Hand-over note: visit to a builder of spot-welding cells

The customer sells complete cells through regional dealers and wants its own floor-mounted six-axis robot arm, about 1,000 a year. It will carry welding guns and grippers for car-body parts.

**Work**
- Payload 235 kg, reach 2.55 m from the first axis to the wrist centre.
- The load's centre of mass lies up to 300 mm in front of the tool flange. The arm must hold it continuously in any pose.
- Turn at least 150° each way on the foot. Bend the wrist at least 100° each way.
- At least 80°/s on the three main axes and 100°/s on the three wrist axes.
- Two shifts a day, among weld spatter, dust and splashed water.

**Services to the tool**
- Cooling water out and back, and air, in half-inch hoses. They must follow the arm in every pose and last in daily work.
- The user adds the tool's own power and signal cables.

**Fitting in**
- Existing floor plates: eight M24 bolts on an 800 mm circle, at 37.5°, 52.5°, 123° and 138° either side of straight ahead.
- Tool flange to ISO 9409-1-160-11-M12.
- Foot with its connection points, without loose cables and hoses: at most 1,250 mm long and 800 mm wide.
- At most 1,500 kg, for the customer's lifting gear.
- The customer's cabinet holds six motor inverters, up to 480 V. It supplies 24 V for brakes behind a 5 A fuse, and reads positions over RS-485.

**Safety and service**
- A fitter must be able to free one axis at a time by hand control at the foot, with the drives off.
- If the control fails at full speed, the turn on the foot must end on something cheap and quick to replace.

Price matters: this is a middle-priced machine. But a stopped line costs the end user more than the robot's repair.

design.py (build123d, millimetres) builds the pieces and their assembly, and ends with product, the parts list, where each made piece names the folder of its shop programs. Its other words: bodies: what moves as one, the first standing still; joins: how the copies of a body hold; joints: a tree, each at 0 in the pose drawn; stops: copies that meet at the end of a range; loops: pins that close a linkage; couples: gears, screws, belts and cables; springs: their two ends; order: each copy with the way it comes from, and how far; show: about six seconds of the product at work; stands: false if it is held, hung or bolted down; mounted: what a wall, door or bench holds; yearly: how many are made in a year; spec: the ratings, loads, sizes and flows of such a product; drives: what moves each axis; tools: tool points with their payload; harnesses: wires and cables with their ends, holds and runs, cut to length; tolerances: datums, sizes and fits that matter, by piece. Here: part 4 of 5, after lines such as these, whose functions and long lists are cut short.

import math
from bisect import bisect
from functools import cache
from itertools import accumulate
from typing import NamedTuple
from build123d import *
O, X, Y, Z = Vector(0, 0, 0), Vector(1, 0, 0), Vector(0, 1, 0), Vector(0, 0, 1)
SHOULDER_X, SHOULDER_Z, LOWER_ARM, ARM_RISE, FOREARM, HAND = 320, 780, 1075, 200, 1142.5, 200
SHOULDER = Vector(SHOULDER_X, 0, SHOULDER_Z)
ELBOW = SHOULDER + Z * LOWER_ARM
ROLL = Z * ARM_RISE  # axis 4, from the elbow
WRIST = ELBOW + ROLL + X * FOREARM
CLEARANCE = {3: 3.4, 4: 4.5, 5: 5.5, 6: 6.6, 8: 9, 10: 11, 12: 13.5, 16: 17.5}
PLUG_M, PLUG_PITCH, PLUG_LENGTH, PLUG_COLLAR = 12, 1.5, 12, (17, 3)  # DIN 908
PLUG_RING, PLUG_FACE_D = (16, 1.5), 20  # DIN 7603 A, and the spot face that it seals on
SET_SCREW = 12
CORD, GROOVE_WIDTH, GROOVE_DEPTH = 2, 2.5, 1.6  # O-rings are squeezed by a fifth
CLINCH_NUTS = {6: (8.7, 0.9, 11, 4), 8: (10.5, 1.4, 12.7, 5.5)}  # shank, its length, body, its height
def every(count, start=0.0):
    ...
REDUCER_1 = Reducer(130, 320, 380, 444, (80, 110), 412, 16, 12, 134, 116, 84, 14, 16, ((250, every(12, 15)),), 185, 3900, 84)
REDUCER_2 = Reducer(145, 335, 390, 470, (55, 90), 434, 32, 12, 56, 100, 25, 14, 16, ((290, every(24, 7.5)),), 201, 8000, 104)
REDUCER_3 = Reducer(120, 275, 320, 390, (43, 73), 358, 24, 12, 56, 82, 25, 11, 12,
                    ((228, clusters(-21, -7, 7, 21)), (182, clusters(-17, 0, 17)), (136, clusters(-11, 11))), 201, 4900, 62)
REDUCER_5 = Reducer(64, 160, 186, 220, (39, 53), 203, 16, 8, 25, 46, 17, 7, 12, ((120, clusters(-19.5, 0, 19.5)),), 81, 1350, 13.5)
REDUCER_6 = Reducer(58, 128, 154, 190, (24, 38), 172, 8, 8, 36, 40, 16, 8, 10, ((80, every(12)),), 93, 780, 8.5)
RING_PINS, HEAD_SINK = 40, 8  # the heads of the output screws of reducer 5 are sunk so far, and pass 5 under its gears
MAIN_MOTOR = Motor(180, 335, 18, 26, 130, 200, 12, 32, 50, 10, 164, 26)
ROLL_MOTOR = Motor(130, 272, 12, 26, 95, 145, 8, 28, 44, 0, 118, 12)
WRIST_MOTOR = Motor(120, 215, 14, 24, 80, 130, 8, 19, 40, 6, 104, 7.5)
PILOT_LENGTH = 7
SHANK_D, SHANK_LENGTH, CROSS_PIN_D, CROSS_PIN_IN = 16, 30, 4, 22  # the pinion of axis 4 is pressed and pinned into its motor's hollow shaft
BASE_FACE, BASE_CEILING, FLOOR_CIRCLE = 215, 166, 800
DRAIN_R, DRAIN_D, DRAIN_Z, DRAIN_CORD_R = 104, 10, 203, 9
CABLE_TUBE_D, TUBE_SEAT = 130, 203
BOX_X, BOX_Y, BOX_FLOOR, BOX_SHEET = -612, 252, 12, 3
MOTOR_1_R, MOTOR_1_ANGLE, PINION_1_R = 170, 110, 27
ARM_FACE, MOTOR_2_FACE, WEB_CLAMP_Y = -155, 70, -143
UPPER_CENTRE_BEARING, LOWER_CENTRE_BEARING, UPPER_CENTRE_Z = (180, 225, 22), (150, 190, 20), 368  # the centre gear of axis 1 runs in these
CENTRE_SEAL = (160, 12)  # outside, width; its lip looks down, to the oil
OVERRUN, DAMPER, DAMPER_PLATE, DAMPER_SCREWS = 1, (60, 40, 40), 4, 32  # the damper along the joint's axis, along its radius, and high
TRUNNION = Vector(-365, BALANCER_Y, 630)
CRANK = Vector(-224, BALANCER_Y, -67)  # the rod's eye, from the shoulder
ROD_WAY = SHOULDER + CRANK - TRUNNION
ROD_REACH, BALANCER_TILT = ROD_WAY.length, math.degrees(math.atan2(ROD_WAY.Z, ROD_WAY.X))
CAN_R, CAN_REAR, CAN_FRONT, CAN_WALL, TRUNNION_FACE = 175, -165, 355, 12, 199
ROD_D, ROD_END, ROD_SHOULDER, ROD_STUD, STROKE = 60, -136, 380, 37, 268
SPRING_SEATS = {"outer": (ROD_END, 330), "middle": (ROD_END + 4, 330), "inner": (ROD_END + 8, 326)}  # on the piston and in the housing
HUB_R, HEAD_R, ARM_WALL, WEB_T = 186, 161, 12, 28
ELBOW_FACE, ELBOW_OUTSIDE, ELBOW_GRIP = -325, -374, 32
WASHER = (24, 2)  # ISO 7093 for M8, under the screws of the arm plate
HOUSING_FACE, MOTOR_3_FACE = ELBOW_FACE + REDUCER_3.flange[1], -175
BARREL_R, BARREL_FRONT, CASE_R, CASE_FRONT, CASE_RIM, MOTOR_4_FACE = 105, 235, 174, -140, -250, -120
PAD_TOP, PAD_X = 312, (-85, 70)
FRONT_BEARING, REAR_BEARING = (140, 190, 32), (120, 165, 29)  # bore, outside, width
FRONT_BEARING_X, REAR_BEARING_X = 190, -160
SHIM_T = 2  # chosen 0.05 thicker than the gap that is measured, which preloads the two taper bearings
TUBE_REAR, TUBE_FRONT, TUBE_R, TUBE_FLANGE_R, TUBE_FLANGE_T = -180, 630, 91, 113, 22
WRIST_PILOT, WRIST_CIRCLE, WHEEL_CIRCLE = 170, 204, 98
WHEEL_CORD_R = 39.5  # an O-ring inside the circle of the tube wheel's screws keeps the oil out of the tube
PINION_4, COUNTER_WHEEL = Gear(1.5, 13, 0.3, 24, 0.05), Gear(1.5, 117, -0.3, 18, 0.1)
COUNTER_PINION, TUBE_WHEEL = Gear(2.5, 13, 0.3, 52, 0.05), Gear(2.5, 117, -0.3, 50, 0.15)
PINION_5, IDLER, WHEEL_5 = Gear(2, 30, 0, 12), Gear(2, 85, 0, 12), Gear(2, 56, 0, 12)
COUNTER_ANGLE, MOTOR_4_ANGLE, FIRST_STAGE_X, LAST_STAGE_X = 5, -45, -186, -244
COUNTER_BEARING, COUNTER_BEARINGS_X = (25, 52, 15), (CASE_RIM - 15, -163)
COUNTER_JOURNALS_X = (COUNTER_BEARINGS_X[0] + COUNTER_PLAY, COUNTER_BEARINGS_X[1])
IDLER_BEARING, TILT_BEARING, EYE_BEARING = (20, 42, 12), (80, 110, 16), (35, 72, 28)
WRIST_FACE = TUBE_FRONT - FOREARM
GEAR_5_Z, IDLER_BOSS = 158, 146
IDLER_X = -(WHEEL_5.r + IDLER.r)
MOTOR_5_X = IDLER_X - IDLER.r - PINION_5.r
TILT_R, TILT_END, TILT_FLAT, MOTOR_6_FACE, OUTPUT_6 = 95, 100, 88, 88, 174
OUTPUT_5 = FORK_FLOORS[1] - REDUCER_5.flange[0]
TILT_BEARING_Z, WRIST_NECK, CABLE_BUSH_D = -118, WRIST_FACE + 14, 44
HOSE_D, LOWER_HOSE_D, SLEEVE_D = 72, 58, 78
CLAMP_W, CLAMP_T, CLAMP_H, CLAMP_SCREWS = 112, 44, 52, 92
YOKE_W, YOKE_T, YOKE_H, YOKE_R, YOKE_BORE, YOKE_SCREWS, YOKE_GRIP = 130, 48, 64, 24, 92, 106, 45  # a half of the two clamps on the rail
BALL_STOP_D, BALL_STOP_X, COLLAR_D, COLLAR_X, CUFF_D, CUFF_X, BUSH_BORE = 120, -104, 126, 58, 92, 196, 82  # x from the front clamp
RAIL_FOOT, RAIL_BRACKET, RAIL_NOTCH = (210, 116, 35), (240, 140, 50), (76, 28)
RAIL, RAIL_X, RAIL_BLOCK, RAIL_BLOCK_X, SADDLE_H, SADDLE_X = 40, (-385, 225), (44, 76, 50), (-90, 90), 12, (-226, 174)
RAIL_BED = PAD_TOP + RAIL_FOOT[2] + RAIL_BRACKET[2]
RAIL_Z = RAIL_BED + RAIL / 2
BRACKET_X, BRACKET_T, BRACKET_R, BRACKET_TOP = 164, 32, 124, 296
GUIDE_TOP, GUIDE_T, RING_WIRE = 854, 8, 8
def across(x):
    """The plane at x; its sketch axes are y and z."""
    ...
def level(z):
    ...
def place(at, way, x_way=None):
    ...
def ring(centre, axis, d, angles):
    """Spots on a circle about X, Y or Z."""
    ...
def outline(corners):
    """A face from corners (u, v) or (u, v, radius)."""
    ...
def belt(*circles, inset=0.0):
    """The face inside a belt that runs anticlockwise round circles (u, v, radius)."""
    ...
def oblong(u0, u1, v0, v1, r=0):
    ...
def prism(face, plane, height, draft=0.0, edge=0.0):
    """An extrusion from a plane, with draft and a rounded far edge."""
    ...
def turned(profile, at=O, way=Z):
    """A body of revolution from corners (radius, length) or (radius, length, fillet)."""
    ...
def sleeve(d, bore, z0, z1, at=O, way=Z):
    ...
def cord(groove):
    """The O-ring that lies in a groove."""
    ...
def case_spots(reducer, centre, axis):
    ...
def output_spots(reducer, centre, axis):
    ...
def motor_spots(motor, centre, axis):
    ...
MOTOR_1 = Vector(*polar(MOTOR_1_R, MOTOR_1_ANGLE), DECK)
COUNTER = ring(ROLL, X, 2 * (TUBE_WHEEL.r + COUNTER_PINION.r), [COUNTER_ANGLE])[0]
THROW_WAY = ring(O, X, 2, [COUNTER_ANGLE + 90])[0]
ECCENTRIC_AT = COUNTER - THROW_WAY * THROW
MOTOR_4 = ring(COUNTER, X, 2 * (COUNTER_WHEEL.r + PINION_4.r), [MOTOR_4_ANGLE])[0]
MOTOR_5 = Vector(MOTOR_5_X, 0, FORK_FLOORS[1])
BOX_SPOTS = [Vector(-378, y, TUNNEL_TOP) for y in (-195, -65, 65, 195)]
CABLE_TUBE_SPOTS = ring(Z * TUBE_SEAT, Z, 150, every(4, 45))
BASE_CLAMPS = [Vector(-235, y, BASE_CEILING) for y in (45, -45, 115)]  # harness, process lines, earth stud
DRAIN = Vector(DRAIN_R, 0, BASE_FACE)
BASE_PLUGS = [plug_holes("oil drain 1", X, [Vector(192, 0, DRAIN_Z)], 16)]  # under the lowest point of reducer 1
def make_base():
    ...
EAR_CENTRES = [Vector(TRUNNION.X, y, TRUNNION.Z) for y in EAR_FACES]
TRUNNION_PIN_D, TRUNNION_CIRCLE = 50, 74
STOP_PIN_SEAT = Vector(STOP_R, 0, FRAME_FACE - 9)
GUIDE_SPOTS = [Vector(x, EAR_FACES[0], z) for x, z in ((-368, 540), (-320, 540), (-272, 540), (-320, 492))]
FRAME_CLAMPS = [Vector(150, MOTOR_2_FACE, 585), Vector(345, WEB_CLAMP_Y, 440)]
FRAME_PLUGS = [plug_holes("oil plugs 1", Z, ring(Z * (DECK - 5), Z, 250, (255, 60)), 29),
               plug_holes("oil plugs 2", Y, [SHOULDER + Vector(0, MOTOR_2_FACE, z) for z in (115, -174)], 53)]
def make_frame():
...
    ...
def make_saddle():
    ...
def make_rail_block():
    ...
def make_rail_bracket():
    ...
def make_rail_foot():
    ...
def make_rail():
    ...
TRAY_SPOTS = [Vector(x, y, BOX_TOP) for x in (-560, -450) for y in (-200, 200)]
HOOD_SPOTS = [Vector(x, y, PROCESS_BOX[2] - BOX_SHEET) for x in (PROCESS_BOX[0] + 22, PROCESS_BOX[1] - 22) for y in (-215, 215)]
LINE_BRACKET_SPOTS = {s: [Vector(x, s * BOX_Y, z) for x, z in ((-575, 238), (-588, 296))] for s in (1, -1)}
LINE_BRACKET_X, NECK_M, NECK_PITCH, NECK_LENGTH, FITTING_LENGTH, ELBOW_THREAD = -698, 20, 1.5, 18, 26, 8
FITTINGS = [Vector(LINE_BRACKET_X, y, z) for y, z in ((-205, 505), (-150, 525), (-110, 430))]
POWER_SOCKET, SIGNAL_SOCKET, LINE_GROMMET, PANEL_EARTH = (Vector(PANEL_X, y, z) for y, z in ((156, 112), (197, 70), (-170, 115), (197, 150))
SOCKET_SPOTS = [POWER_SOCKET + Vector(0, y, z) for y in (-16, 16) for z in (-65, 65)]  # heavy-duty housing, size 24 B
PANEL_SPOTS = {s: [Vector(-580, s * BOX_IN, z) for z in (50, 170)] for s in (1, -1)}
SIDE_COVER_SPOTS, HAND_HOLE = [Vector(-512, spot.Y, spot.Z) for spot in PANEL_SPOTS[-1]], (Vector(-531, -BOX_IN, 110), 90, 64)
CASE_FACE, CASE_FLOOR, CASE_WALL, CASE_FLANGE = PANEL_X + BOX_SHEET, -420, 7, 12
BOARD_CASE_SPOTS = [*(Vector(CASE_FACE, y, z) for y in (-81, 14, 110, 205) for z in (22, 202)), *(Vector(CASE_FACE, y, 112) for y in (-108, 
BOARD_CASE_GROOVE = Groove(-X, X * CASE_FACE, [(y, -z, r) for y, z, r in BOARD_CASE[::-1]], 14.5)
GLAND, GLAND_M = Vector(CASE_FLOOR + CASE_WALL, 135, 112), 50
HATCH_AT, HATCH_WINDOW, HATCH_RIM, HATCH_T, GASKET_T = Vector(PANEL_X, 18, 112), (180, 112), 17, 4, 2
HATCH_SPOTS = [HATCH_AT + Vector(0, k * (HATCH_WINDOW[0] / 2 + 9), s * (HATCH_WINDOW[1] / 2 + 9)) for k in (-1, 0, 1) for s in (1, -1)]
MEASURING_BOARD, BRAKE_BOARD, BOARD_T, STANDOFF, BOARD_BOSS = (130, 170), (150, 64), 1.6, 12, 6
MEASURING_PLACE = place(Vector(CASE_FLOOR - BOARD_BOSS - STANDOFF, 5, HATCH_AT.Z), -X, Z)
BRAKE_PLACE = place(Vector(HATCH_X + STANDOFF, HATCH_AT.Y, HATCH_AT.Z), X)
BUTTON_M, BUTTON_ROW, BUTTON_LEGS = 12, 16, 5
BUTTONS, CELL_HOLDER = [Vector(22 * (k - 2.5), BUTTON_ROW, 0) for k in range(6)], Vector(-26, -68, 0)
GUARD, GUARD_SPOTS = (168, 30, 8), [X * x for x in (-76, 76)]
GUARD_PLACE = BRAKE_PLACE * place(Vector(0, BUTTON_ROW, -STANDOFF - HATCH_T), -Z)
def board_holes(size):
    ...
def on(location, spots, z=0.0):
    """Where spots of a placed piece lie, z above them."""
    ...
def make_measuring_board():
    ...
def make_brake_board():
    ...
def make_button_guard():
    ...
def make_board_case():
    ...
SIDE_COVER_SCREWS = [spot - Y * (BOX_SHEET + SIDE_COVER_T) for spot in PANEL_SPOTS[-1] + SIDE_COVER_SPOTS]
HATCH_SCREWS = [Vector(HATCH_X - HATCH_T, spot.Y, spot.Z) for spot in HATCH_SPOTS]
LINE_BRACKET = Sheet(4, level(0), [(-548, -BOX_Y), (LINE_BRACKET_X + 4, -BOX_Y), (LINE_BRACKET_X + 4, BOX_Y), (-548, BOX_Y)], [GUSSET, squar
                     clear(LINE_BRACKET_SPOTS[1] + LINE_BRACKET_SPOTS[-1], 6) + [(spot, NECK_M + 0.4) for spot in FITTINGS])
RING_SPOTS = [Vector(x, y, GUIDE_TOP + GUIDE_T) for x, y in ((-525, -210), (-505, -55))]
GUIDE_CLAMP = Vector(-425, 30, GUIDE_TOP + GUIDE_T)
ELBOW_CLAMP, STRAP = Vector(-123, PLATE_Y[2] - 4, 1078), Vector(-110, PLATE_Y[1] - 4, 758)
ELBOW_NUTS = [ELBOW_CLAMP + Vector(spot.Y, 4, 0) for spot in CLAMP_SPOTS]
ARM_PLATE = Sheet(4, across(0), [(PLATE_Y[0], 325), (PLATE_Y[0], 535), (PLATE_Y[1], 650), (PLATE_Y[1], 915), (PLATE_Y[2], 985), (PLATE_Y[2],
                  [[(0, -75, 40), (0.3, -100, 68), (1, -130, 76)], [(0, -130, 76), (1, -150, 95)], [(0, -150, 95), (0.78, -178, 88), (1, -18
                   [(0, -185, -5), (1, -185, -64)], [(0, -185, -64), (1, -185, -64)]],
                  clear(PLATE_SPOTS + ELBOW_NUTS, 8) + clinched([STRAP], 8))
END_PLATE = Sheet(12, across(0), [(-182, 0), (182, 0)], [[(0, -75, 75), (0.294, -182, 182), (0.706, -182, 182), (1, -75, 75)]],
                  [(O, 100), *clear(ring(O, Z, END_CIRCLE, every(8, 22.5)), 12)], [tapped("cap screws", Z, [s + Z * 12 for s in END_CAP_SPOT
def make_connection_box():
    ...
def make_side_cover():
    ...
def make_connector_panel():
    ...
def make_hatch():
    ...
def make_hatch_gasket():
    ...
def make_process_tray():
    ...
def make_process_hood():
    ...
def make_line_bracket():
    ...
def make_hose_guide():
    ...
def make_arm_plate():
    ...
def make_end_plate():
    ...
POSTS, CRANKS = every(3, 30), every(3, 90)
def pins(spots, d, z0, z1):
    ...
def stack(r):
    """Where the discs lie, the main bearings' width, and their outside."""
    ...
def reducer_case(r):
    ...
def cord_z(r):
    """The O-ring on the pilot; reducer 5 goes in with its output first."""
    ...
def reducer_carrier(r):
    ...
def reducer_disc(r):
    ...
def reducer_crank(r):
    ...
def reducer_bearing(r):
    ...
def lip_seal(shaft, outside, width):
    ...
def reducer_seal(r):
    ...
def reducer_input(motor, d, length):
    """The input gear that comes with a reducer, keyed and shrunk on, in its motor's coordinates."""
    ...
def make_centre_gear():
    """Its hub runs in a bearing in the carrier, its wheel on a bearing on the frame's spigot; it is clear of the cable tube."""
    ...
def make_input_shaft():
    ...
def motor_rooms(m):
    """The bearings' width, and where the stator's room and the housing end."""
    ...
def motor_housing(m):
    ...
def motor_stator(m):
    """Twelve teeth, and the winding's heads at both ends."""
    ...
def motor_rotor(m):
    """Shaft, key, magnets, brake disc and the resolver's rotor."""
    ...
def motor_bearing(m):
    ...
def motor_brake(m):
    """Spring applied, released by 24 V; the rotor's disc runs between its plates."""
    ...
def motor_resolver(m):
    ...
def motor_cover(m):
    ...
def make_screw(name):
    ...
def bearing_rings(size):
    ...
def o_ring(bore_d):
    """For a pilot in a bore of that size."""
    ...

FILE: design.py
def make_oil_plug():
    """Its collar bears on the sealing ring, which lies on z = 0."""
    with BuildPart() as part:
        add(blank(Turning(steps(PLUG_RING[1] - PLUG_LENGTH, (PLUG_M, PLUG_LENGTH), PLUG_COLLAR))))
        with BuildSketch(level(PLUG_RING[1] + PLUG_COLLAR[1])):
            RegularPolygon(3, 6, major_radius=False)
        extrude(amount=-7, mode=Mode.SUBTRACT)
    return part.part


def make_damper():
    with BuildPart() as part:
        add(prism(oblong(-DAMPER[0] / 2, DAMPER[0] / 2, -DAMPER[1] / 2, DAMPER[1] / 2, 5), level(0), DAMPER[2], 0, 3))
        add(pins(DAMPER_SPOTS, CLEARANCE[6], 0, DAMPER_PLATE) + pins(DAMPER_SPOTS, 11, DAMPER_PLATE, DAMPER[2]), mode=Mode.SUBTRACT)
    return part.part


def make_earth_stud():
    """M8 into the casting; a ring terminal lies on its M6 end, between the collar and a nut with a captive toothed washer."""
    with BuildPart() as part:
        add(blank(Turning(steps(-STUD, (8, STUD), (6, EARTH_COLLAR + 10)))))
        with BuildSketch(level(0), level(EARTH_COLLAR + 1.2)):
            RegularPolygon(6.5, 6, major_radius=False)
        extrude(amount=EARTH_COLLAR)
        with BuildSketch(level(EARTH_COLLAR + 1.2)), PolarLocations(6.5, 12):
            Rectangle(3, 1.6)
        extrude(amount=0.7)
    return part.part


def make_key():
    """DIN 6885 A 8 x 7 x 20"""
    return prism(belt((0, -6, 3.99), (0, 6, 3.99)), across(8.5), 7)


STUD, EARTH_COLLAR = 10, 6
CLIPS = {"Cable clamp 12": (12, 18), "Cable clamp 16": (16, 30), "Cable clamp 22": (22, 34), "Cable clamp 26": (26, 44), "Line clamp": (42, 48),
         "Plug clamp 21": (20, 20), "Plug clamp 15": (14, 20), "Hose clamp": (LOWER_HOSE_D, 46), "Hose ring": (80, 54)}  # bore, height of its middle


def make_clip(name):
    """A steel ring on an M8 stud; the cable runs along x."""
    d, stand = CLIPS[name]
    wall, width = 4 + d // 12, 22
    with BuildPart() as part:
        add(turned([(0, -STUD), (4, -STUD), (4, 0), (8, 0), (8, 6), (4, 7), (4, stand - d / 2 - 2.5), (0, stand - d / 2 - 2.5)]))
        if name == "Hose ring":
            add(place(Z * stand, X) * Solid.make_torus((d + RING_WIRE) / 2, RING_WIRE / 2))
        else:
            add(turned([(d / 2 + r, x * width / 2, 0.3 * wall) for r, x in ((0, -1), (wall, -1), (wall, 1), (0, 1))], Z * stand, X))
    return part.part


def bulkhead(stub, length):
    """A fitting that its nut clamps through a sheet, whose outside is z = 0."""
    return blank(Turning(steps(-NECK_LENGTH, (NECK_M, NECK_LENGTH), (28, 6), (stub, length - 6))))


def make_hose_fitting():
    """A self-sealing coupling: the flow passes on both sides of its valve's guide."""
    with BuildPart() as part:
        add(bulkhead(17, FITTING_LENGTH))
        with BuildSketch():
            Circle(6)
            Rectangle(12, 2, mode=Mode.SUBTRACT)
        extrude(amount=FITTING_LENGTH, both=True, mode=Mode.SUBTRACT)
    return part.part


def make_supply_elbow():
    """Turns the plant's hose down, along x, out of the balancer's sweep"""
    with BuildPart() as part:
        add([blank(Turning(steps(0, (26, 26), edge=2))), sleeve(17, 0, 0, 36, Z * 16, X)])
        add([sleeve(NECK_M, 0, 0, ELBOW_THREAD), sleeve(12, 0, 0, 23), sleeve(11, 0, 0, 36, Z * 16, X)], mode=Mode.SUBTRACT)
    return part.part


def make_cable_gland():
    return blank(Turning(steps(-CASE_WALL - 7, (GLAND_M, CASE_WALL + 7), (62, 6), (56, 16)), steps(-CASE_WALL - 7, (42, 20), (27, 16), edge=-2)))


def make_lock_nut(m, flats, height=5):
    with BuildPart() as part:
        with BuildSketch():
            RegularPolygon(flats / 2, 6, major_radius=False)
            Circle(m / 2, mode=Mode.SUBTRACT)
        extrude(amount=height)
    return part.part


def make_clinch_nut(m):
    shank, length, body, height = CLINCH_NUTS[m]
    return turned([(m / 2, -length), (shank / 2, -length), (shank / 2, 0), (body / 2, 0), (body / 2, height), (m / 2, height)])


def make_nylon_nut():
    """ISO 7040 M8"""
    with BuildPart() as part:
        with BuildSketch():
            RegularPolygon(6.5, 6, major_radius=False)
            Circle(4, mode=Mode.SUBTRACT)
        extrude(amount=6.8)
        add(turned([(4, 6.8), (6.1, 6.8), (5.2, 9.2), (4, 9.2)]))
    return part.part


def make_grommet():
    return turned([(24, -7, 2), (35, -7, 2), (35, -BOX_SHEET), (30, -BOX_SHEET), (30, 0), (35, 0), (35, 4, 2), (24, 4, 2)])


def make_cable_bush():
    """Split, with a coned nose, and a flange that stops it on the wall of the wrist's neck."""
    r = CABLE_BUSH_D / 2
    return turned([(11, 0), (r - 1, 0), (r + 0.4, 3), (r + 0.4, 16), (r + 4, 16), (r + 4, 19), (13, 19), (7.5, 12), (7.5, 4)])


def make_hose_sleeve():
    """Its collars lie on both sides of a clamp."""
    return blank(Turning(steps(-CLAMP_T / 2 - 8, (90, 8), (SLEEVE_D, CLAMP_T), (90, 8), edge=2), bore(-CLAMP_T / 2 - 8, (HOSE_D, CLAMP_T + 16))))


def make_rail_sleeve():
    """The same for the rear clamp on the rail."""
    return blank(Turning(steps(-YOKE_T / 2 - 3, (YOKE_BORE + 6, 3), (YOKE_BORE, YOKE_T), (YOKE_BORE + 6, 3), edge=1), bore(-YOKE_T / 2 - 3, (HOSE_D, YOKE_T + 6))))


def make_ball_bush():
    """Lies in the front clamp, with a dome behind it and a collar ahead."""
    half, r = YOKE_T / 2, COLLAR_D / 2
    return turned([(BUSH_BORE / 2, -COLLAR_X), (45, -COLLAR_X), (58, -44, 22), (58, -half), (YOKE_BORE / 2, -half), (YOKE_BORE / 2, half), (52, half), (54, half + 10),
                   (r, half + 12, 4), (r, COLLAR_X - 6, 7), (CUFF_D / 2 + 3, COLLAR_X), (BUSH_BORE / 2, COLLAR_X)])


def make_ball_stop():
    """A ring round the hose, whose neck is pressed into the ball bush from behind."""
    neck, r = BUSH_BORE / 2 + 0.1, BALL_STOP_D / 2
    return turned([(HOSE_D / 2, BALL_STOP_X - 24), (42, BALL_STOP_X - 24), (r, BALL_STOP_X - 16, 12), (r, BALL_STOP_X + 18, 12), (44, BALL_STOP_X + 24),
                   (44, -COLLAR_X), (neck, -COLLAR_X), (neck, -22), (neck - 2, -18), (HOSE_D / 2, -18)])


def make_hose_cuff():
    """Keeps the hose straight ahead of the collar; its neck is pressed into the ball bush."""
    neck, r = BUSH_BORE / 2 + 0.1, CUFF_D / 2
    return turned([(HOSE_D / 2, -12), (neck - 2, -12), (neck, -8), (neck, COLLAR_X), (r, COLLAR_X), (r - 2, CUFF_X, 4), (HOSE_D / 2, CUFF_X, 3)])


def make_diamond_pin():
    """Its upper half is relieved on both sides along x, so that it only locates along y. The floors of its two holes keep it in place."""
    with BuildPart() as part:
        add(blank(Turning(steps(-DIAMOND_HALF, (8.015, DIAMOND_HALF), (7.98, DIAMOND_HALF)))))
        add([prism(outline([(s * 0.8, -4.1), (s * 5, -4.1), (s * 5, 4.1), (s * 0.8, 4.1), (s * 3.2, 0)]), level(0), DIAMOND_HALF) for s in (1, -1)], mode=Mode.SUBTRACT)
    return part.part


def make_power_socket():
    with BuildPart() as part:
        with BuildSketch():
            RectangleRounded(43, 140, 5)
            with Locations(*[(spot.Y - POWER_SOCKET.Y, spot.Z - POWER_SOCKET.Z) for spot in SOCKET_SPOTS]):
                Circle(CLEARANCE[4] / 2, mode=Mode.SUBTRACT)
        extrude(amount=4)
        add(prism(oblong(-21, 21, -60, 60, 5), level(4), 24))
        add(prism(oblong(-17, 17, -55, 55, 2), level(0), -14))
        add(prism(oblong(-17.5, 17.5, -56, 56, 3), level(12), 20), mode=Mode.SUBTRACT)
    return part.part


def make_button():
    """Its bezel seals on the hatch, and its two legs are soldered into the board."""
    return blank(Turning(steps(0, (BUTTON_M - 2, 3), (BUTTON_M, STANDOFF + HATCH_T - 3), (17.5, 2), (11, 2), edge=0.3)))


# ---------------------------------------------------------------- where things stand
BALANCER = Pos(TRUNNION) * Rot(0, -BALANCER_TILT, 0)
ALONG_ROD, ROD_AXIS = BALANCER * place(O, X), ROD_WAY.normalized()
EYE = BALANCER * place(X * ROD_REACH, -Y)
ALONG_TUBE, ALONG_HAND = place(ELBOW + ROLL, X), place(WRIST, X)
TURN_COUNTER = meshed(TUBE_WHEEL, 0, COUNTER_PINION, COUNTER_ANGLE)
TURN_IDLER = meshed(WHEEL_5, 0, IDLER, 180)
ROTOR_TURN = {4: 90 + meshed(COUNTER_WHEEL, TURN_COUNTER, PINION_4, MOTOR_4_ANGLE), 5: 180 - meshed(IDLER, TURN_IDLER, PINION_5, 180)}
ALONG_COUNTER = place(ELBOW + COUNTER, X) * Rot(0, 0, TURN_COUNTER)
IDLER_AT = WRIST + X * IDLER_X
PANEL_STUD = PANEL_EARTH + X * (BOX_SHEET + CLINCH_NUTS[8][3])

REDUCERS = {1: (REDUCER_1, place(Z * BASE_FACE, Z)), 2: (REDUCER_2, place(SHOULDER + Y * ARM_FACE, Y)), 3: (REDUCER_3, place(ELBOW + Y * ELBOW_FACE, Y, -X)),
            5: (REDUCER_5, place(WRIST + Z * OUTPUT_5, Z)), 6: (REDUCER_6, place(WRIST + X * OUTPUT_6, -X))}
MOTORS = {1: ("Main", place(MOTOR_1, Z, Y)), 2: ("Main", place(SHOULDER + Y * MOTOR_2_FACE, Y, -Z)), 3: ("Main", place(ELBOW + Y * MOTOR_3_FACE, Y, -X)),
          4: ("Roll", place(ELBOW + MOTOR_4 + X * MOTOR_4_FACE, X, Z)), 5: ("Wrist", place(WRIST + MOTOR_5, -Z, -X)), 6: ("Wrist", place(WRIST + X * MOTOR_6_FACE, -X, -Z))}

MOTOR_SIZES = {"Main": MAIN_MOTOR, "Roll": ROLL_MOTOR, "Wrist": WRIST_MOTOR}
MOTOR_PARTS = ("housing", "stator", "rotor", "bearing", "brake", "resolver", "cover")
REDUCER_PARTS = {"case": 1, "carrier": 1, "disc": 2, "crank": 3, "bearing": 2, "seal": 1}

BRACKET_AT = WRIST + X * (BRACKET_X + BRACKET_T / 2)
SADDLES, RAIL_BLOCKS = ([ELBOW + Vector(x, 0, RAIL_BED + RAIL) for x in xs] for xs in (SADDLE_X, RAIL_BLOCK_X))
HOSE_CLAMPS = [place(SHOULDER + ELBOW_CLAMP - Y * CLAMP_H, -Y, Z), *[place(at + Z * (SADDLE_H + YOKE_H), Z) for at in SADDLES], place(BRACKET_AT + Z * (BRACKET_TOP + CLAMP_H), Z)]
STANDOFFS = [where * Pos(spot) for where, size in ((MEASURING_PLACE, MEASURING_BOARD), (BRAKE_PLACE, BRAKE_BOARD)) for spot in board_holes(size)]
DAMPERS = [Pos(SHOULDER) * plane.location for plane in DAMPER_SEATS]
ECCENTRICS = [place(ELBOW + ECCENTRIC_AT + X * x, way, THROW_WAY) for x, way in ((CASE_RIM, X), (COUNTER_BEARINGS_X[1], -X))]
TRUNNION_BEARINGS = [place(TRUNNION + way * TRUNNION_FACE, -way) for way in (-Y, Y)]
ALONG_MOTOR_4 = place(ELBOW + MOTOR_4, X, -Z) * Rot(0, 0, ROTOR_TURN[4])
OIL_PLUGS = [(body, where * place(spot, cut.way))
             for body, where, cuts in (("frame", Pos(), FRAME_PLUGS), ("lower arm", Pos(SHOULDER), ARM_PLUGS), ("arm housing", Pos(ELBOW), HOUSING_PLUGS),
                                       ("balancer", BALANCER, BALANCER_PLUGS), ("wrist", Pos(WRIST), WRIST_PLUGS), ("tilt", ALONG_HAND, ADAPTER_PLUGS),
                                       ("base", Pos(), BASE_PLUGS))
             for cut in cuts for spot in cut.spots]

# Clinch nuts M6, on the inner faces of the boxes' sheets
CLINCHED = {"box": ("Connection box", -Z, TRAY_SPOTS), "side cover": ("Connection box", Y, [spot - Y * BOX_SHEET for spot in SIDE_COVER_SPOTS]),
            "hatch": ("Connector panel", X, HATCH_SPOTS), "tray": ("Process tray", -Z, HOOD_SPOTS),
            **{f"panel {s}": ("Connector panel", Y * -s, spots) for s, spots in PANEL_SPOTS.items()},
            **{f"hood {s}": ("Process hood", Y * -s, spots) for s, spots in LINE_BRACKET_SPOTS.items()}}

# Cable clamps: piece, body, foot, the stud's way, the cable's way
HOLDS = {"base": ("Cable clamp 26", "base", BASE_CLAMPS[0], -Z, X),
         "motors": ("Cable clamp 16", "frame", FRAME_CLAMPS[0], Y, X),
         "web": ("Cable clamp 22", "frame", FRAME_CLAMPS[1], -Y, Vector(0.87, 0, 0.5)),
         "pocket": ("Cable clamp 22", "lower arm", SHOULDER + ARM_CLAMPS[0], -Y, Z),
         "window": ("Cable clamp 22", "lower arm", SHOULDER + ARM_CLAMPS[1], Y, Z),
         "elbow": ("Cable clamp 22", "arm housing", ELBOW + HOUSING_CLAMP, Y, Z),
         "cover": ("Cable clamp 16", "arm housing", ELBOW + COVER_CLAMP, -X, Z),
         "cheek": ("Cable clamp 12", "wrist", WRIST + WRIST_CLAMPS[0], -Z, X),
         "wrist power": ("Plug clamp 21", "wrist", WRIST + WRIST_CLAMPS[1], -Z, X),
         "wrist signal": ("Plug clamp 15", "wrist", WRIST + WRIST_CLAMPS[2], -Z, X),
         "journal": ("Cable clamp 12", "tilt", WRIST + JOURNAL_CLAMP, -Z, X),
         "lines": ("Line clamp", "base", BASE_CLAMPS[1], -Z, X),
         "strap": ("Line clamp", "lower arm", SHOULDER + STRAP, -Y, Vector(-0.2, 0, 1)),
         "guide": ("Hose clamp", "frame", GUIDE_CLAMP, Z, Vector(-0.8, -0.6, 0)),
         "inner ring": ("Hose ring", "frame", RING_SPOTS[1], Z, -Y),
         "outer ring": ("Hose ring", "frame", RING_SPOTS[0], Z, -Y)}

# Screws: size, body, the way that they come from, where their heads bear. Cap screws are class 12.9, tightened to torque on degreased faces.
# All are set with thread locker, which also seals the only threads that open into oil, those of motors 2 and 3, and those into the board case
SCREWS = {
    "cable tube": ("ISO4762 M6x16", "base", Z, on(Pos(), CABLE_TUBE_SPOTS, 5)),
    "reducer 1 output": ("ISO4762 M16x75", "base", -Z, output_spots(REDUCER_1, Z * BASE_CEILING, Z)),
    "reducer 1 case": ("ISO4762 M12x50", "frame", -Z, case_spots(REDUCER_1, Z * (BASE_FACE + REDUCER_1.flange[0]), Z)),
    "reducer 2 case": ("ISO4762 M12x55", "frame", -Y, case_spots(REDUCER_2, SHOULDER + Y * (ARM_FACE + REDUCER_2.flange[0]), Y)),
    "reducer 2 output": ("ISO4762 M16x55", "lower arm", -Y, output_spots(REDUCER_2, SHOULDER + Y * (ARM_FACE - WEB_T), Y)),
    "reducer 3 case": ("ISO4762 M12x50", "arm housing", -Y, case_spots(REDUCER_3, ELBOW + Y * (ELBOW_FACE + REDUCER_3.flange[0]), Y)),
    "reducer 3 output": ("ISO4762 M12x55", "lower arm", -Y, output_spots(REDUCER_3, ELBOW + Y * (ELBOW_FACE - ELBOW_GRIP), Y)),
    "reducer 5 case": ("ISO4762 M8x25", "wrist", Z, case_spots(REDUCER_5, WRIST + Z * (OUTPUT_5 + REDUCER_5.flange[1]), Z)),
    "reducer 5 output": ("ISO4762 M12x70", "tilt", Z, output_spots(REDUCER_5, WRIST + Z * (OUTPUT_5 + REDUCER_5.length - HEAD_SINK), Z)),
    "reducer 6 case": ("ISO4762 M8x65", "tilt", X, case_spots(REDUCER_6, WRIST + X * (OUTPUT_6 - REDUCER_6.flange[0]), X)),
    "reducer 6 output": ("ISO4762 M10x20", "flange", X, output_spots(REDUCER_6, WRIST + X * (HAND - 18), X)),
    **{f"motor {k}": ("ISO4762 M12x35" if size == "Main" else "ISO4762 M8x25", body, Plane(where).z_dir, on(where, motor_spots(MOTOR_SIZES[size], O, Z), MOTOR_SIZES[size].flange_t))
       for (k, (size, where)), body in zip(MOTORS.items(), ("frame", "frame", "arm housing", "arm housing", "wrist", "tilt"))},
    "tube wheel": ("ISO4762 M10x80", "wrist", -X, ring(ELBOW + ROLL + X * LAST_STAGE_X, X, WHEEL_CIRCLE, every(12, 15))),
    "gear cover": ("ISO4762 M8x25", "arm housing", -X, [ELBOW + spot - X * COVER_T for spot in COVER_SPOTS]),
    "wrist": ("ISO4762 M12x40", "wrist", -X, ring(WRIST + X * (WRIST_FACE - TUBE_FLANGE_T), X, WRIST_CIRCLE, every(12, 15))),
    "rear eccentric": ("ISO7380 M4x10", "arm housing", X, on(Pos(ELBOW), eccentric_spots(CASE_RIM))),
    "front eccentric": ("ISO7380 M4x10", "arm housing", -X, on(Pos(ELBOW), eccentric_spots(COUNTER_BEARINGS_X[1]))),
    **{f"damper {k}": ("ISO4762 M6x16", "lower arm", Plane(where).z_dir, on(where, DAMPER_SPOTS, DAMPER_PLATE)) for k, where in enumerate(DAMPERS, 1)},
    "idler": ("ISO4762 M8x40", "wrist", Z, [IDLER_AT + Z * IDLER_SCREW_Z]),
    "motor plate": ("ISO4762 M8x30", "wrist", Z, on(Pos(WRIST + MOTOR_5), MOTOR_PLATE_SPOTS, MOTOR_PLATE_T)),
    "gear lid": ("ISO4762 M6x16", "wrist", Z, on(Pos(WRIST), GEAR_LID_SPOTS, LID_SEAT)),
    "cable lid": ("ISO4762 M6x16", "wrist", -Z, on(Pos(WRIST), CABLE_LID_SPOTS, -LID_SEAT)),
    "journal": ("ISO4762 M6x40", "tilt", -Z, on(Pos(WRIST), JOURNAL_SPOTS, TILT_BEARING_Z + 3)),
    "tilt cap": ("ISO4762 M6x30", "tilt", -X, ring(WRIST - X * (TILT_END + 20), X, CAP_CIRCLE, CAP_ANGLES)),
    **{name: ("ISO4762 M8x20", "frame", way, ring(centre + way * 8, Y, TRUNNION_CIRCLE, every(4, 45)))
       for name, way, centre in zip(("outer trunnion", "inner trunnion"), (-Y, Y), EAR_CENTRES)},
    "guide sleeve": ("ISO4762 M8x25", "balancer", ROD_AXIS, on(ALONG_ROD, ring(O, Z, GUIDE_CIRCLE, every(8, 22.5)), CAN_FRONT + 13)),
    "end plate": ("ISO4762 M12x35", "balancer", -ROD_AXIS, on(ALONG_ROD, ring(O, Z, END_CIRCLE, every(8, 22.5)), CAN_REAR - END_PLATE.t)),
    "end cap": ("ISO4762 M6x16", "balancer", -ROD_AXIS, on(ALONG_ROD, END_CAP_SPOTS, CAN_REAR - END_PLATE.t - 6)),
    "piston": ("ISO4762 M10x40", "rod", -ROD_AXIS, on(ALONG_ROD, PISTON_SPOTS, ROD_END - 25)),
    "rod lock": ("ISO4026 M8x12", "rod", -Y, on(EYE, [ROD_LOCK], ROD_THREAD.d / 2 + SET_SCREW)),
    "pin lock": ("ISO4026 M8x12", "lower arm", -X, [SHOULDER + PIN_LOCK - X * (PIN_D / 2 - LOCK_SEAT + SET_SCREW)]),
    "box": ("ISO7380 M6x12", "base", Z, on(Pos(), BOX_SPOTS, BOX_SHEET)),
    "panel": ("ISO7380 M6x12", "base", Y, [spot + Y * BOX_SHEET for spot in PANEL_SPOTS[1]]),
    "side cover": ("ISO7380 M6x16", "base", -Y, SIDE_COVER_SCREWS),
    "board case": ("ISO7380 M6x16", "base", -X, [spot - X * BOX_SHEET for spot in BOARD_CASE_SPOTS]),
    "hatch": ("ISO7380 M6x16", "base", -X, HATCH_SCREWS),
    "guard": ("ISO7380 M6x12", "base", -X, on(GUARD_PLACE, GUARD_SPOTS, GUARD[2])),
    "tray": ("ISO7380 M6x12", "base", Z, on(Pos(), TRAY_SPOTS, BOX_SHEET)),
    "hood": ("ISO7380 M6x12", "base", Z, on(Pos(), HOOD_SPOTS, BOX_SHEET)),
    "socket": ("ISO7380 M4x10", "base", -X, [spot - X * 4 for spot in SOCKET_SPOTS]),
    **{f"line bracket {s}": ("ISO7380 M6x12", "base", Y * s, [spot + Y * (4 * s) for spot in spots]) for s, spots in LINE_BRACKET_SPOTS.items()},
    "measuring board": ("ISO4762 M3x6", "base", -X, on(MEASURING_PLACE, board_holes(MEASURING_BOARD), BOARD_T)),
    "brake board": ("ISO4762 M3x6", "base", X, on(BRAKE_PLACE, board_holes(BRAKE_BOARD), BOARD_T)),
    "hose guide": ("ISO7380 M8x20", "frame", -Y, [spot - Y * GUIDE_T for spot in GUIDE_SPOTS]),
    "arm plate": ("ISO7380 M8x20", "lower arm", -Y, [SHOULDER + spot - Y * (ARM_PLATE.t + WASHER[1]) for spot in PLATE_SPOTS]),
    "rail foot": ("ISO4762 M8x35", "arm housing", Z, on(Pos(ELBOW), RAIL_SPOTS, RAIL_FOOT[2] - SCREW_SINK - 2)),
    "rail bracket": ("ISO4762 M8x65", "arm housing", Z, on(Pos(ELBOW), BRACKET_SPOTS, RAIL_BED - SCREW_SINK)),
    "rail blocks": ("ISO4762 M8x65", "arm housing", Z, [spot for at in RAIL_BLOCKS for spot in on(Pos(at), BLOCK_SPOTS, BLOCK_TOP)]),
    **{f"saddles {s}": ("ISO7380 M8x20", "arm housing", Y * s, [at + spot for at in SADDLES]) for s, spot in SADDLE_SPOTS.items()},
    "elbow clamp": ("ISO4762 M8x120", "lower arm", -Y, on(HOSE_CLAMPS[0], CLAMP_SPOTS, CLAMP_H)),
    "rail clamps": ("ISO4762 M8x120", "arm housing", Z, [spot for where in HOSE_CLAMPS[1:3] for spot in on(where, YOKE_SPOTS, YOKE_GRIP)]),
    "flange clamp": ("ISO4762 M8x120", "tilt", Z, on(HOSE_CLAMPS[3], CLAMP_SPOTS, CLAMP_H)),
    "pinch": ("ISO4762 M8x40", "tilt", Y, [BRACKET_AT + Vector(0, 20, -PINCH_R)])}


def screw_piece(size):
    standard, thread_size = size.split()
    return {"ISO4762": "Screw ", "ISO7380": "Button screw ", "ISO4026": "Set screw "}[standard] + thread_size


def screws(size):
    return [place(spot, way) * make_screw(size) for s, _, way, spots in SCREWS.values() if s == size for spot in spots]


def clips(name):
    clip = make_clip(name)
    return [place(at, way, along) * clip for piece, _, at, way, along in HOLDS.values() if piece == name]


def reducer(axis, part):
    """The copies of one part of an axis's reducer."""
    r, where = REDUCERS[axis]
    z0, z1, width, _ = stack(r)
    make, places = {"case": (reducer_case, [O]), "carrier": (reducer_carrier, [O]), "disc": (reducer_disc, [Z * (z0 + 1), Z * ((z0 + z1 + 1) / 2)]),
                    "crank": (reducer_crank, ring(O, Z, 2 * r.crank_r, CRANKS)), "bearing": (reducer_bearing, [Z * (z0 - width), Z * z1]),
                    "seal": (reducer_seal, [Z * 5]), "O-ring": (lambda r: o_ring(r.body_d), [Z * cord_z(r)])}[part]
    shape = make(r)
    return [where * Pos(spot) * shape for spot in places]


def motors(size, part):
    """The copies of one part in all motors of a size."""
    m = MOTOR_SIZES[size]
    shape = {"housing": motor_housing, "stator": motor_stator, "rotor": motor_rotor, "bearing": motor_bearing, "brake": motor_brake,
             "resolver": motor_resolver, "cover": motor_cover, "O-ring": lambda m: o_ring(m.pilot)}[part](m)
    heights = {"bearing": (0, motor_rooms(m)[1]), "O-ring": (-PILOT_LENGTH / 2,)}.get(part, (0,))
    return [where * Pos(0, 0, z) * Rot(0, 0, ROTOR_TURN.get(axis, 0) * (part == "rotor")) * shape for axis, (s, where) in MOTORS.items() if s == size for z in heights]


if __name__ == "__main__":
    front, rear, counter, idler, support, eye = map(bearing_rings, (FRONT_BEARING, REAR_BEARING, COUNTER_BEARING, IDLER_BEARING, TILT_BEARING, EYE_BEARING))
    upper_centre, lower_centre = map(bearing_rings, (UPPER_CENTRE_BEARING, LOWER_CENTRE_BEARING))
    trunnion_pin, rod_bush, eye_spacer = make_trunnion_pin(), sleeve(70.09, ROD_D, 0, 40), sleeve(SPACER_D, EYE_BEARING[0] + 0.2, 0, SPACER_T)
    clamp_half, rail_clamp_half, saddle, rail_block = make_clamp_half(), make_rail_clamp_half(), make_saddle(), make_rail_block()
    oil_plug, damper, button = make_oil_plug(), make_damper(), make_button()
    dowel, fitting, lock_nut, hose_sleeve = blank(Turning(steps(0, (8.015, 20)))), make_hose_fitting(), make_lock_nut(NECK_M, 26), make_hose_sleeve()
    eccentric_sleeve, supply_elbow, button_nut, large_clinch_nut = make_eccentric_sleeve(), make_supply_elbow(), make_lock_nut(BUTTON_M, 15, 2.5), make_clinch_nut(8)
    standoff = blank(Turning(steps(-STANDOFF - 4, (3, 4), (5.5, STANDOFF), edge=0.2), steps(-STANDOFF - 4, (0, 9), (3, 7), edge=-0.2)))
    clinch_nut, nylon_nut, earth_stud = make_clinch_nut(6), make_nylon_nut(), make_earth_stud()
    sealing_ring, washer = sleeve(PLUG_RING[0], PLUG_M + 0.2, 0, PLUG_RING[1]), sleeve(WASHER[0], 8.4, 0, WASHER[1])
    assembly = Compound(children=[
        make_base(),  # Base-1
        make_cable_tube(),  # Cable tube-1
        Pos(0, 0, TUBE_CORD_Z) * o_ring(REDUCER_1.bore),  # Tube O-ring-1
        Pos(DRAIN + Z * (CORD / 2 - GROOVE_DEPTH)) * Solid.make_torus(DRAIN_CORD_R, CORD / 2),  # Drain O-ring-1
        make_frame(),  # Frame-1
        place(Z * (UPPER_CENTRE_Z + CENTRE_SEAL[1]), -Z) * lip_seal(CABLE_TUBE_D + 0.04, *CENTRE_SEAL),  # Centre seal-1
        Pos(STOP_PIN_SEAT) * make_stop_pin(),  # Stop pin-1
        Pos(SHOULDER) * make_lower_arm(),  # Lower arm-1
        *[where * damper for where in DAMPERS],  # Damper
        Pos(ELBOW) * make_arm_housing(),  # Arm housing-1
        Pos(ELBOW) * make_gear_cover(),  # Gear cover-1
        Pos(ELBOW) * cord(COVER_GROOVE),  # Cover O-ring-1
        ALONG_TUBE * make_arm_tube(),  # Arm tube-1
        ALONG_TUBE * Pos(0, 0, FRONT_BEARING_X) * front[0],  # Front bearing inner ring-1
        ALONG_TUBE * Pos(0, 0, FRONT_BEARING_X) * front[1],  # Front bearing outer ring-1
        ALONG_TUBE * Pos(0, 0, REAR_BEARING_X) * rear[0],  # Rear bearing inner ring-1
        ALONG_TUBE * Pos(0, 0, REAR_BEARING_X) * rear[1],  # Rear bearing outer ring-1
        place(ELBOW + ROLL + X * BARREL_FRONT, -X) * lip_seal(160, 190, 10),  # Front seal-1
        ALONG_TUBE * Pos(0, 0, CASE_RIM - 25) * lip_seal(80, 100, 10),  # Rear seal-1
        ALONG_TUBE * make_tube_wheel(),  # Tube wheel-1
        ALONG_TUBE * Pos(0, 0, TUBE_REAR + CORD / 2 - GROOVE_DEPTH) * Solid.make_torus(WHEEL_CORD_R, CORD / 2),  # Wheel O-ring-1
        ALONG_TUBE * Pos(0, 0, REAR_BEARING_X) * sleeve(134, 120.5, -SHIM_T, 0),  # Preload shim-1
        ALONG_TUBE * make_liner(),  # Liner-1
        *[where * eccentric_sleeve for where in ECCENTRICS],  # Eccentric sleeve
        ALONG_COUNTER * make_countershaft(),  # Countershaft-1
        ALONG_COUNTER * make_counter_wheel(),  # Counter wheel-1
        ALONG_COUNTER * Pos(0, 0, COUNTER_KEY_X) * make_key(),  # Key-1
        *[ALONG_COUNTER * Pos(0, 0, x) * counter[0] for x in COUNTER_JOURNALS_X],  # Counter bearing inner ring
        *[ALONG_COUNTER * Pos(0, 0, x) * counter[1] for x in COUNTER_BEARINGS_X],  # Counter bearing outer ring
        ALONG_MOTOR_4 * make_roll_pinion(),  # Roll pinion-1
        ALONG_MOTOR_4 * place(Vector(-14, 0, SHAFT_4_END + CROSS_PIN_IN), X) * blank(Turning(steps(0, (CROSS_PIN_D + 0.012, 28), edge=0.3))),  # Cross pin-1
        *[place(spot - X * 10, X) * dowel for spot in on(Pos(ELBOW), COVER_DOWELS) + ring(WRIST + X * WRIST_FACE, X, WRIST_CIRCLE, [0])],  # Dowel
        place(WRIST + OUTPUT_DOWEL + Z * OUTPUT_5, Z, OUTPUT_DOWEL) * make_diamond_pin(),  # Diamond pin-1
        Pos(WRIST) * make_wrist_housing(),  # Wrist housing-1
        Pos(WRIST) * make_gear_lid(),  # Gear lid-1
        Pos(WRIST) * cord(LID_GROOVE),  # Lid O-ring-1
        Pos(WRIST) * make_cable_lid(),  # Cable lid-1
        Pos(WRIST + MOTOR_5) * make_motor_plate(),  # Motor plate-1
        Pos(WRIST + MOTOR_5) * cord(PLATE_GROOVE),  # Plate O-ring-1
        Pos(WRIST + X * MOTOR_5_X) * Rot(0, 0, 180 - ROTOR_TURN[5]) * make_bend_pinion(),  # Bend pinion-1
        Pos(IDLER_AT) * Rot(0, 0, TURN_IDLER) * make_idler(),  # Idler-1
        Pos(IDLER_AT) * make_idler_stud(),  # Idler stud-1
        Pos(IDLER_AT) * sleeve(26, 20.2, IDLER_BOSS, GEAR_5_Z),  # Idler spacer-1
        Pos(IDLER_AT + Z * GEAR_5_Z) * idler[0],  # Idler bearing inner ring-1
        Pos(IDLER_AT + Z * GEAR_5_Z) * idler[1],  # Idler bearing outer ring-1
        Pos(WRIST) * make_bend_wheel(),  # Bend wheel-1
        Pos(WRIST) * make_tilt_housing(),  # Tilt housing-1
        Pos(WRIST + Z * (OUTPUT_5 - GROOVE_DEPTH + CORD / 2)) * Solid.make_torus(OUTPUT_CORD_R, CORD / 2),  # Output O-ring-1
        Pos(WRIST) * make_journal(),  # Journal-1
        place(WRIST + X * WRIST_NECK, X) * make_cable_bush(),  # Cable bush-1
        Pos(WRIST + Z * TILT_BEARING_Z) * support[0],  # Support bearing inner ring-1
        Pos(WRIST + Z * TILT_BEARING_Z) * support[1],  # Support bearing outer ring-1
        place(WRIST - X * TILT_END, -X) * make_tilt_cap(),  # Tilt cap-1
        ALONG_HAND * make_motor_adapter(),  # Motor adapter-1
        ALONG_HAND * make_tool_flange(),  # Tool flange-1
        BALANCER * make_balancer_housing(),  # Balancer housing-1
        ALONG_ROD * Pos(0, 0, CAN_REAR - END_PLATE.t) * make_end_plate(),  # End plate-1
        BALANCER * place(X * (CAN_REAR - END_PLATE.t), -X) * make_end_cap(),  # End cap-1
        ALONG_ROD * make_guide_sleeve(),  # Guide sleeve-1
        *[ALONG_ROD * Pos(0, 0, x) * rod_bush for x in (GUIDE_END, GUIDE_NOSE - WIPER_T - 40)],  # Rod bush
        ALONG_ROD * Pos(0, 0, GUIDE_NOSE - WIPER_T) * lip_seal(ROD_D, 70, WIPER_T),  # Rod seal-1
        ALONG_ROD * make_piston(),  # Piston-1
        ALONG_ROD * make_pull_rod(),  # Pull rod-1
        ALONG_ROD * Pos(0, 0, SPRING_SEATS["outer"][0]) * make_outer_spring(),  # Outer spring-1
        ALONG_ROD * Pos(0, 0, SPRING_SEATS["middle"][0]) * make_middle_spring(),  # Middle spring-1
        ALONG_ROD * Pos(0, 0, SPRING_SEATS["inner"][0]) * make_inner_spring(),  # Inner spring-1
        EYE * make_rod_eye(),  # Rod eye-1
        EYE * Pos(0, 0, -EYE_BEARING[2] / 2) * eye[0],  # Eye bearing inner ring-1
        EYE * Pos(0, 0, -EYE_BEARING[2] / 2) * eye[1],  # Eye bearing outer ring-1
        place(SHOULDER + Vector(CRANK.X, LUG_FACE, CRANK.Z), Y) * make_eye_pin(),  # Eye pin-1
        *[place(centre, way) * trunnion_pin for centre, way in zip(EAR_CENTRES, (-Y, Y))],  # Trunnion pin
        *[EYE * place(way * (EYE_BEARING[2] / 2), way) * eye_spacer for way in (Z, -Z)],  # Eye spacer
        *[where * eye[0] for where in TRUNNION_BEARINGS],  # Trunnion bearing inner ring
        *[where * eye[1] for where in TRUNNION_BEARINGS],  # Trunnion bearing outer ring
        *reducer(1, "case"),  # Reducer 1 case
        *reducer(1, "carrier"),  # Reducer 1 carrier
        *reducer(1, "disc"),  # Reducer 1 disc
        *reducer(1, "crank"),  # Reducer 1 crank

        *reducer(1, "bearing"),  # Reducer 1 bearing
        *reducer(1, "seal"),  # Reducer 1 seal
        *reducer(1, "O-ring"),  # Reducer 1 O-ring
        *reducer(2, "case"),  # Reducer 2 case
        *reducer(2, "carrier"),  # Reducer 2 carrier
        *reducer(2, "disc"),  # Reducer 2 disc
        *reducer(2, "crank"),  # Reducer 2 crank
        *reducer(2, "bearing"),  # Reducer 2 bearing
        *reducer(2, "seal"),  # Reducer 2 seal
        *reducer(2, "O-ring"),  # Reducer 2 O-ring
        *reducer(3, "case"),  # Reducer 3 case
        *reducer(3, "carrier"),  # Reducer 3 carrier
        *reducer(3, "disc"),  # Reducer 3 disc
        *reducer(3, "crank"),  # Reducer 3 crank
        *reducer(3, "bearing"),  # Reducer 3 bearing
        *reducer(3, "seal"),  # Reducer 3 seal
        *reducer(3, "O-ring"),  # Reducer 3 O-ring
        *reducer(5, "case"),  # Reducer 5 case
        *reducer(5, "carrier"),  # Reducer 5 carrier
        *reducer(5, "disc"),  # Reducer 5 disc
        *reducer(5, "crank"),  # Reducer 5 crank
        *reducer(5, "bearing"),  # Reducer 5 bearing
        *reducer(5, "seal"),  # Reducer 5 seal
        *reducer(5, "O-ring"),  # Reducer 5 O-ring
        *reducer(6, "case"),  # Reducer 6 case
        *reducer(6, "carrier"),  # Reducer 6 carrier
        *reducer(6, "disc"),  # Reducer 6 disc
        *reducer(6, "crank"),  # Reducer 6 crank
        *reducer(6, "bearing"),  # Reducer 6 bearing
        *reducer(6, "seal"),  # Reducer 6 seal
        *reducer(6, "O-ring"),  # Reducer 6 O-ring
        REDUCERS[1][1] * make_centre_gear(),  # Reducer 1 centre gear-1
        Pos(0, 0, UPPER_CENTRE_Z) * upper_centre[0],  # Upper centre bearing inner ring-1
        Pos(0, 0, UPPER_CENTRE_Z) * upper_centre[1],  # Upper centre bearing outer ring-1
        place(Z * (BASE_FACE + REDUCER_1.length), -Z) * lower_centre[0],  # Lower centre bearing inner ring-1
        place(Z * (BASE_FACE + REDUCER_1.length), -Z) * lower_centre[1],  # Lower centre bearing outer ring-1
        MOTORS[1][1] * reducer_input(MAIN_MOTOR, 2 * PINION_1_R, 56),  # Reducer 1 input-1
        MOTORS[2][1] * reducer_input(MAIN_MOTOR, 2 * REDUCER_2.sun_r, 79),  # Reducer 2 input-1
        MOTORS[3][1] * reducer_input(MAIN_MOTOR, 2 * REDUCER_3.sun_r, 54),  # Reducer 3 input-1
        REDUCERS[5][1] * make_input_shaft(),  # Reducer 5 input-1
        MOTORS[6][1] * reducer_input(WRIST_MOTOR, 2 * REDUCER_6.sun_r, 42),  # Reducer 6 input-1
        *motors("Main", "housing"),  # Main motor housing
        *motors("Main", "stator"),  # Main motor stator
        *motors("Main", "rotor"),  # Main motor rotor
        *motors("Main", "bearing"),  # Main motor bearing
        *motors("Main", "brake"),  # Main motor brake
        *motors("Main", "resolver"),  # Main motor resolver
        *motors("Main", "cover"),  # Main motor cover
        *motors("Main", "O-ring"),  # Main motor O-ring
        *motors("Roll", "housing"),  # Roll motor housing
        *motors("Roll", "stator"),  # Roll motor stator
        *motors("Roll", "rotor"),  # Roll motor rotor
        *motors("Roll", "bearing"),  # Roll motor bearing
        *motors("Roll", "brake"),  # Roll motor brake
        *motors("Roll", "resolver"),  # Roll motor resolver
        *motors("Roll", "cover"),  # Roll motor cover
        *motors("Roll", "O-ring"),  # Roll motor O-ring
        *motors("Wrist", "housing"),  # Wrist motor housing
        *motors("Wrist", "stator"),  # Wrist motor stator
        *motors("Wrist", "rotor"),  # Wrist motor rotor
        *motors("Wrist", "bearing"),  # Wrist motor bearing
        *motors("Wrist", "brake"),  # Wrist motor brake
        *motors("Wrist", "resolver"),  # Wrist motor resolver
        *motors("Wrist", "cover"),  # Wrist motor cover
        *motors("Wrist", "O-ring"),  # Wrist motor O-ring
        make_connection_box(),  # Connection box-1
        make_side_cover(),  # Side cover-1
        make_connector_panel(),  # Connector panel-1
        make_board_case(),  # Board case-1
        cord(BOARD_CASE_GROOVE),  # Case O-ring-1
        place(GLAND, X) * make_cable_gland(),  # Cable gland-1
        place(GLAND - X * CASE_WALL, -X) * make_lock_nut(GLAND_M, 60),  # Gland nut-1
        make_hatch(),  # Hatch-1
        make_hatch_gasket(),  # Hatch gasket-1
        GUARD_PLACE * make_button_guard(),  # Button guard-1
        make_process_tray(),  # Process tray-1
        make_process_hood(),  # Process hood-1
        make_line_bracket(),  # Line bracket-1
        MEASURING_PLACE * make_measuring_board(),  # Measuring board-1
        BRAKE_PLACE * make_brake_board(),  # Brake board-1
        *[where * standoff for where in STANDOFFS],  # Standoff
        *[BRAKE_PLACE * place(spot, -Z) * button for spot in BUTTONS],  # Brake button
        *[BRAKE_PLACE * Pos(spot - Z * STANDOFF) * button_nut for spot in BUTTONS],  # Button nut
        place(POWER_SOCKET, -X) * make_power_socket(),  # Power socket-1
        place(SIGNAL_SOCKET, -X) * bulkhead(17, 18),  # Signal socket-1
        place(LINE_GROMMET, -X) * make_grommet(),  # Grommet-1
        place(BASE_CLAMPS[2], -Z) * earth_stud,  # Earth stud-1
        place(SHOULDER + ARM_EARTH, -Y) * earth_stud,  # Earth stud-2
        place(PANEL_STUD, X) * earth_stud,  # Earth stud-3
        *[place(spot + way * BOX_SHEET, way) * clinch_nut for _, way, spots in CLINCHED.values() for spot in spots],  # Clinch nut M6
        *[place(spot, -X) * fitting for spot in FITTINGS],  # Hose fitting
        *[place(spot + X * (NECK_LENGTH - ELBOW_THREAD), X, -Z) * supply_elbow for spot in FITTINGS],  # Supply elbow
        *[place(spot, X) * lock_nut for spot in (SIGNAL_SOCKET + X * BOX_SHEET, *(spot + X * LINE_BRACKET.t for spot in FITTINGS))],  # Lock nut
        make_hose_guide(),  # Hose guide-1
        Pos(SHOULDER) * make_arm_plate(),  # Arm plate-1
        *[place(SHOULDER + spot - Y * ARM_PLATE.t, -Y) * washer for spot in PLATE_SPOTS],  # Washer
        place(SHOULDER + STRAP + Y * ARM_PLATE.t, Y) * large_clinch_nut,  # Clinch nut M8-1
        place(PANEL_EARTH + X * BOX_SHEET, X) * large_clinch_nut,  # Clinch nut M8-2
        *[place(SHOULDER + spot, Y) * nylon_nut for spot in ELBOW_NUTS],  # Nylon nut
        Pos(ELBOW + Z * (PAD_TOP + RAIL_FOOT[2])) * make_rail_foot(),  # Rail foot-1
        Pos(ELBOW + Z * RAIL_BED) * make_rail_bracket(),  # Rail bracket-1
        Pos(ELBOW + Z * RAIL_Z) * make_rail(),  # Rail-1
        *[Pos(spot) * rail_block for spot in RAIL_BLOCKS],  # Rail block
        *[Pos(spot) * saddle for spot in SADDLES],  # Saddle
        *[where * Rot(turn, 0, 0) * clamp_half for where in HOSE_CLAMPS[::3] for turn in (180, 0)],  # Clamp half
        *[where * Rot(turn, 0, 0) * rail_clamp_half for where in HOSE_CLAMPS[1:3] for turn in (180, 0)],  # Rail clamp half
        *[where * place(O, X) * hose_sleeve for where in HOSE_CLAMPS[::3]],  # Hose sleeve
        HOSE_CLAMPS[1] * place(O, X) * make_rail_sleeve(),  # Rail sleeve-1
        HOSE_CLAMPS[2] * place(O, X) * make_ball_bush(),  # Ball bush-1
        HOSE_CLAMPS[2] * place(O, X) * make_ball_stop(),  # Ball stop-1
        HOSE_CLAMPS[2] * place(O, X) * make_hose_cuff(),  # Hose cuff-1
        place(BRACKET_AT, X) * make_flange_bracket(),  # Flange bracket-1
        *[where * oil_plug for _, where in OIL_PLUGS],  # Oil plug
        *[where * sealing_ring for _, where in OIL_PLUGS],  # Sealing ring
        *clips("Cable clamp 12"),  # Cable clamp 12
        *clips("Cable clamp 16"),  # Cable clamp 16
        *clips("Cable clamp 22"),  # Cable clamp 22
        *clips("Cable clamp 26"),  # Cable clamp 26
        *clips("Plug clamp 21"),  # Plug clamp 21
        *clips("Plug clamp 15"),  # Plug clamp 15
        *clips("Line clamp"),  # Line clamp
        *clips("Hose clamp"),  # Hose clamp
        *clips("Hose ring"),  # Hose ring
        *screws("ISO4026 M8x12"),  # Set screw M8x12
        *screws("ISO4762 M3x6"),  # Screw M3x6
        *screws("ISO4762 M6x16"),  # Screw M6x16
        *screws("ISO4762 M6x30"),  # Screw M6x30
        *screws("ISO4762 M6x40"),  # Screw M6x40
        *screws("ISO4762 M8x20"),  # Screw M8x20
        *screws("ISO4762 M8x25"),  # Screw M8x25
        *screws("ISO4762 M8x30"),  # Screw M8x30
        *screws("ISO4762 M8x35"),  # Screw M8x35
        *screws("ISO4762 M8x40"),  # Screw M8x40
        *screws("ISO4762 M8x65"),  # Screw M8x65
        *screws("ISO4762 M8x120"),  # Screw M8x120
        *screws("ISO4762 M10x20"),  # Screw M10x20
        *screws("ISO4762 M10x40"),  # Screw M10x40
        *screws("ISO4762 M10x80"),  # Screw M10x80
        *screws("ISO4762 M12x35"),  # Screw M12x35
        *screws("ISO4762 M12x40"),  # Screw M12x40
        *screws("ISO4762 M12x50"),  # Screw M12x50
        *screws("ISO4762 M12x55"),  # Screw M12x55
        *screws("ISO4762 M12x70"),  # Screw M12x70
        *screws("ISO4762 M16x55"),  # Screw M16x55
        *screws("ISO4762 M16x75"),  # Screw M16x75
        *screws("ISO7380 M4x10"),  # Button screw M4x10
        *screws("ISO7380 M6x12"),  # Button screw M6x12
        *screws("ISO7380 M6x16"),  # Button screw M6x16
        *screws("ISO7380 M8x20"),  # Button screw M8x20
    ])
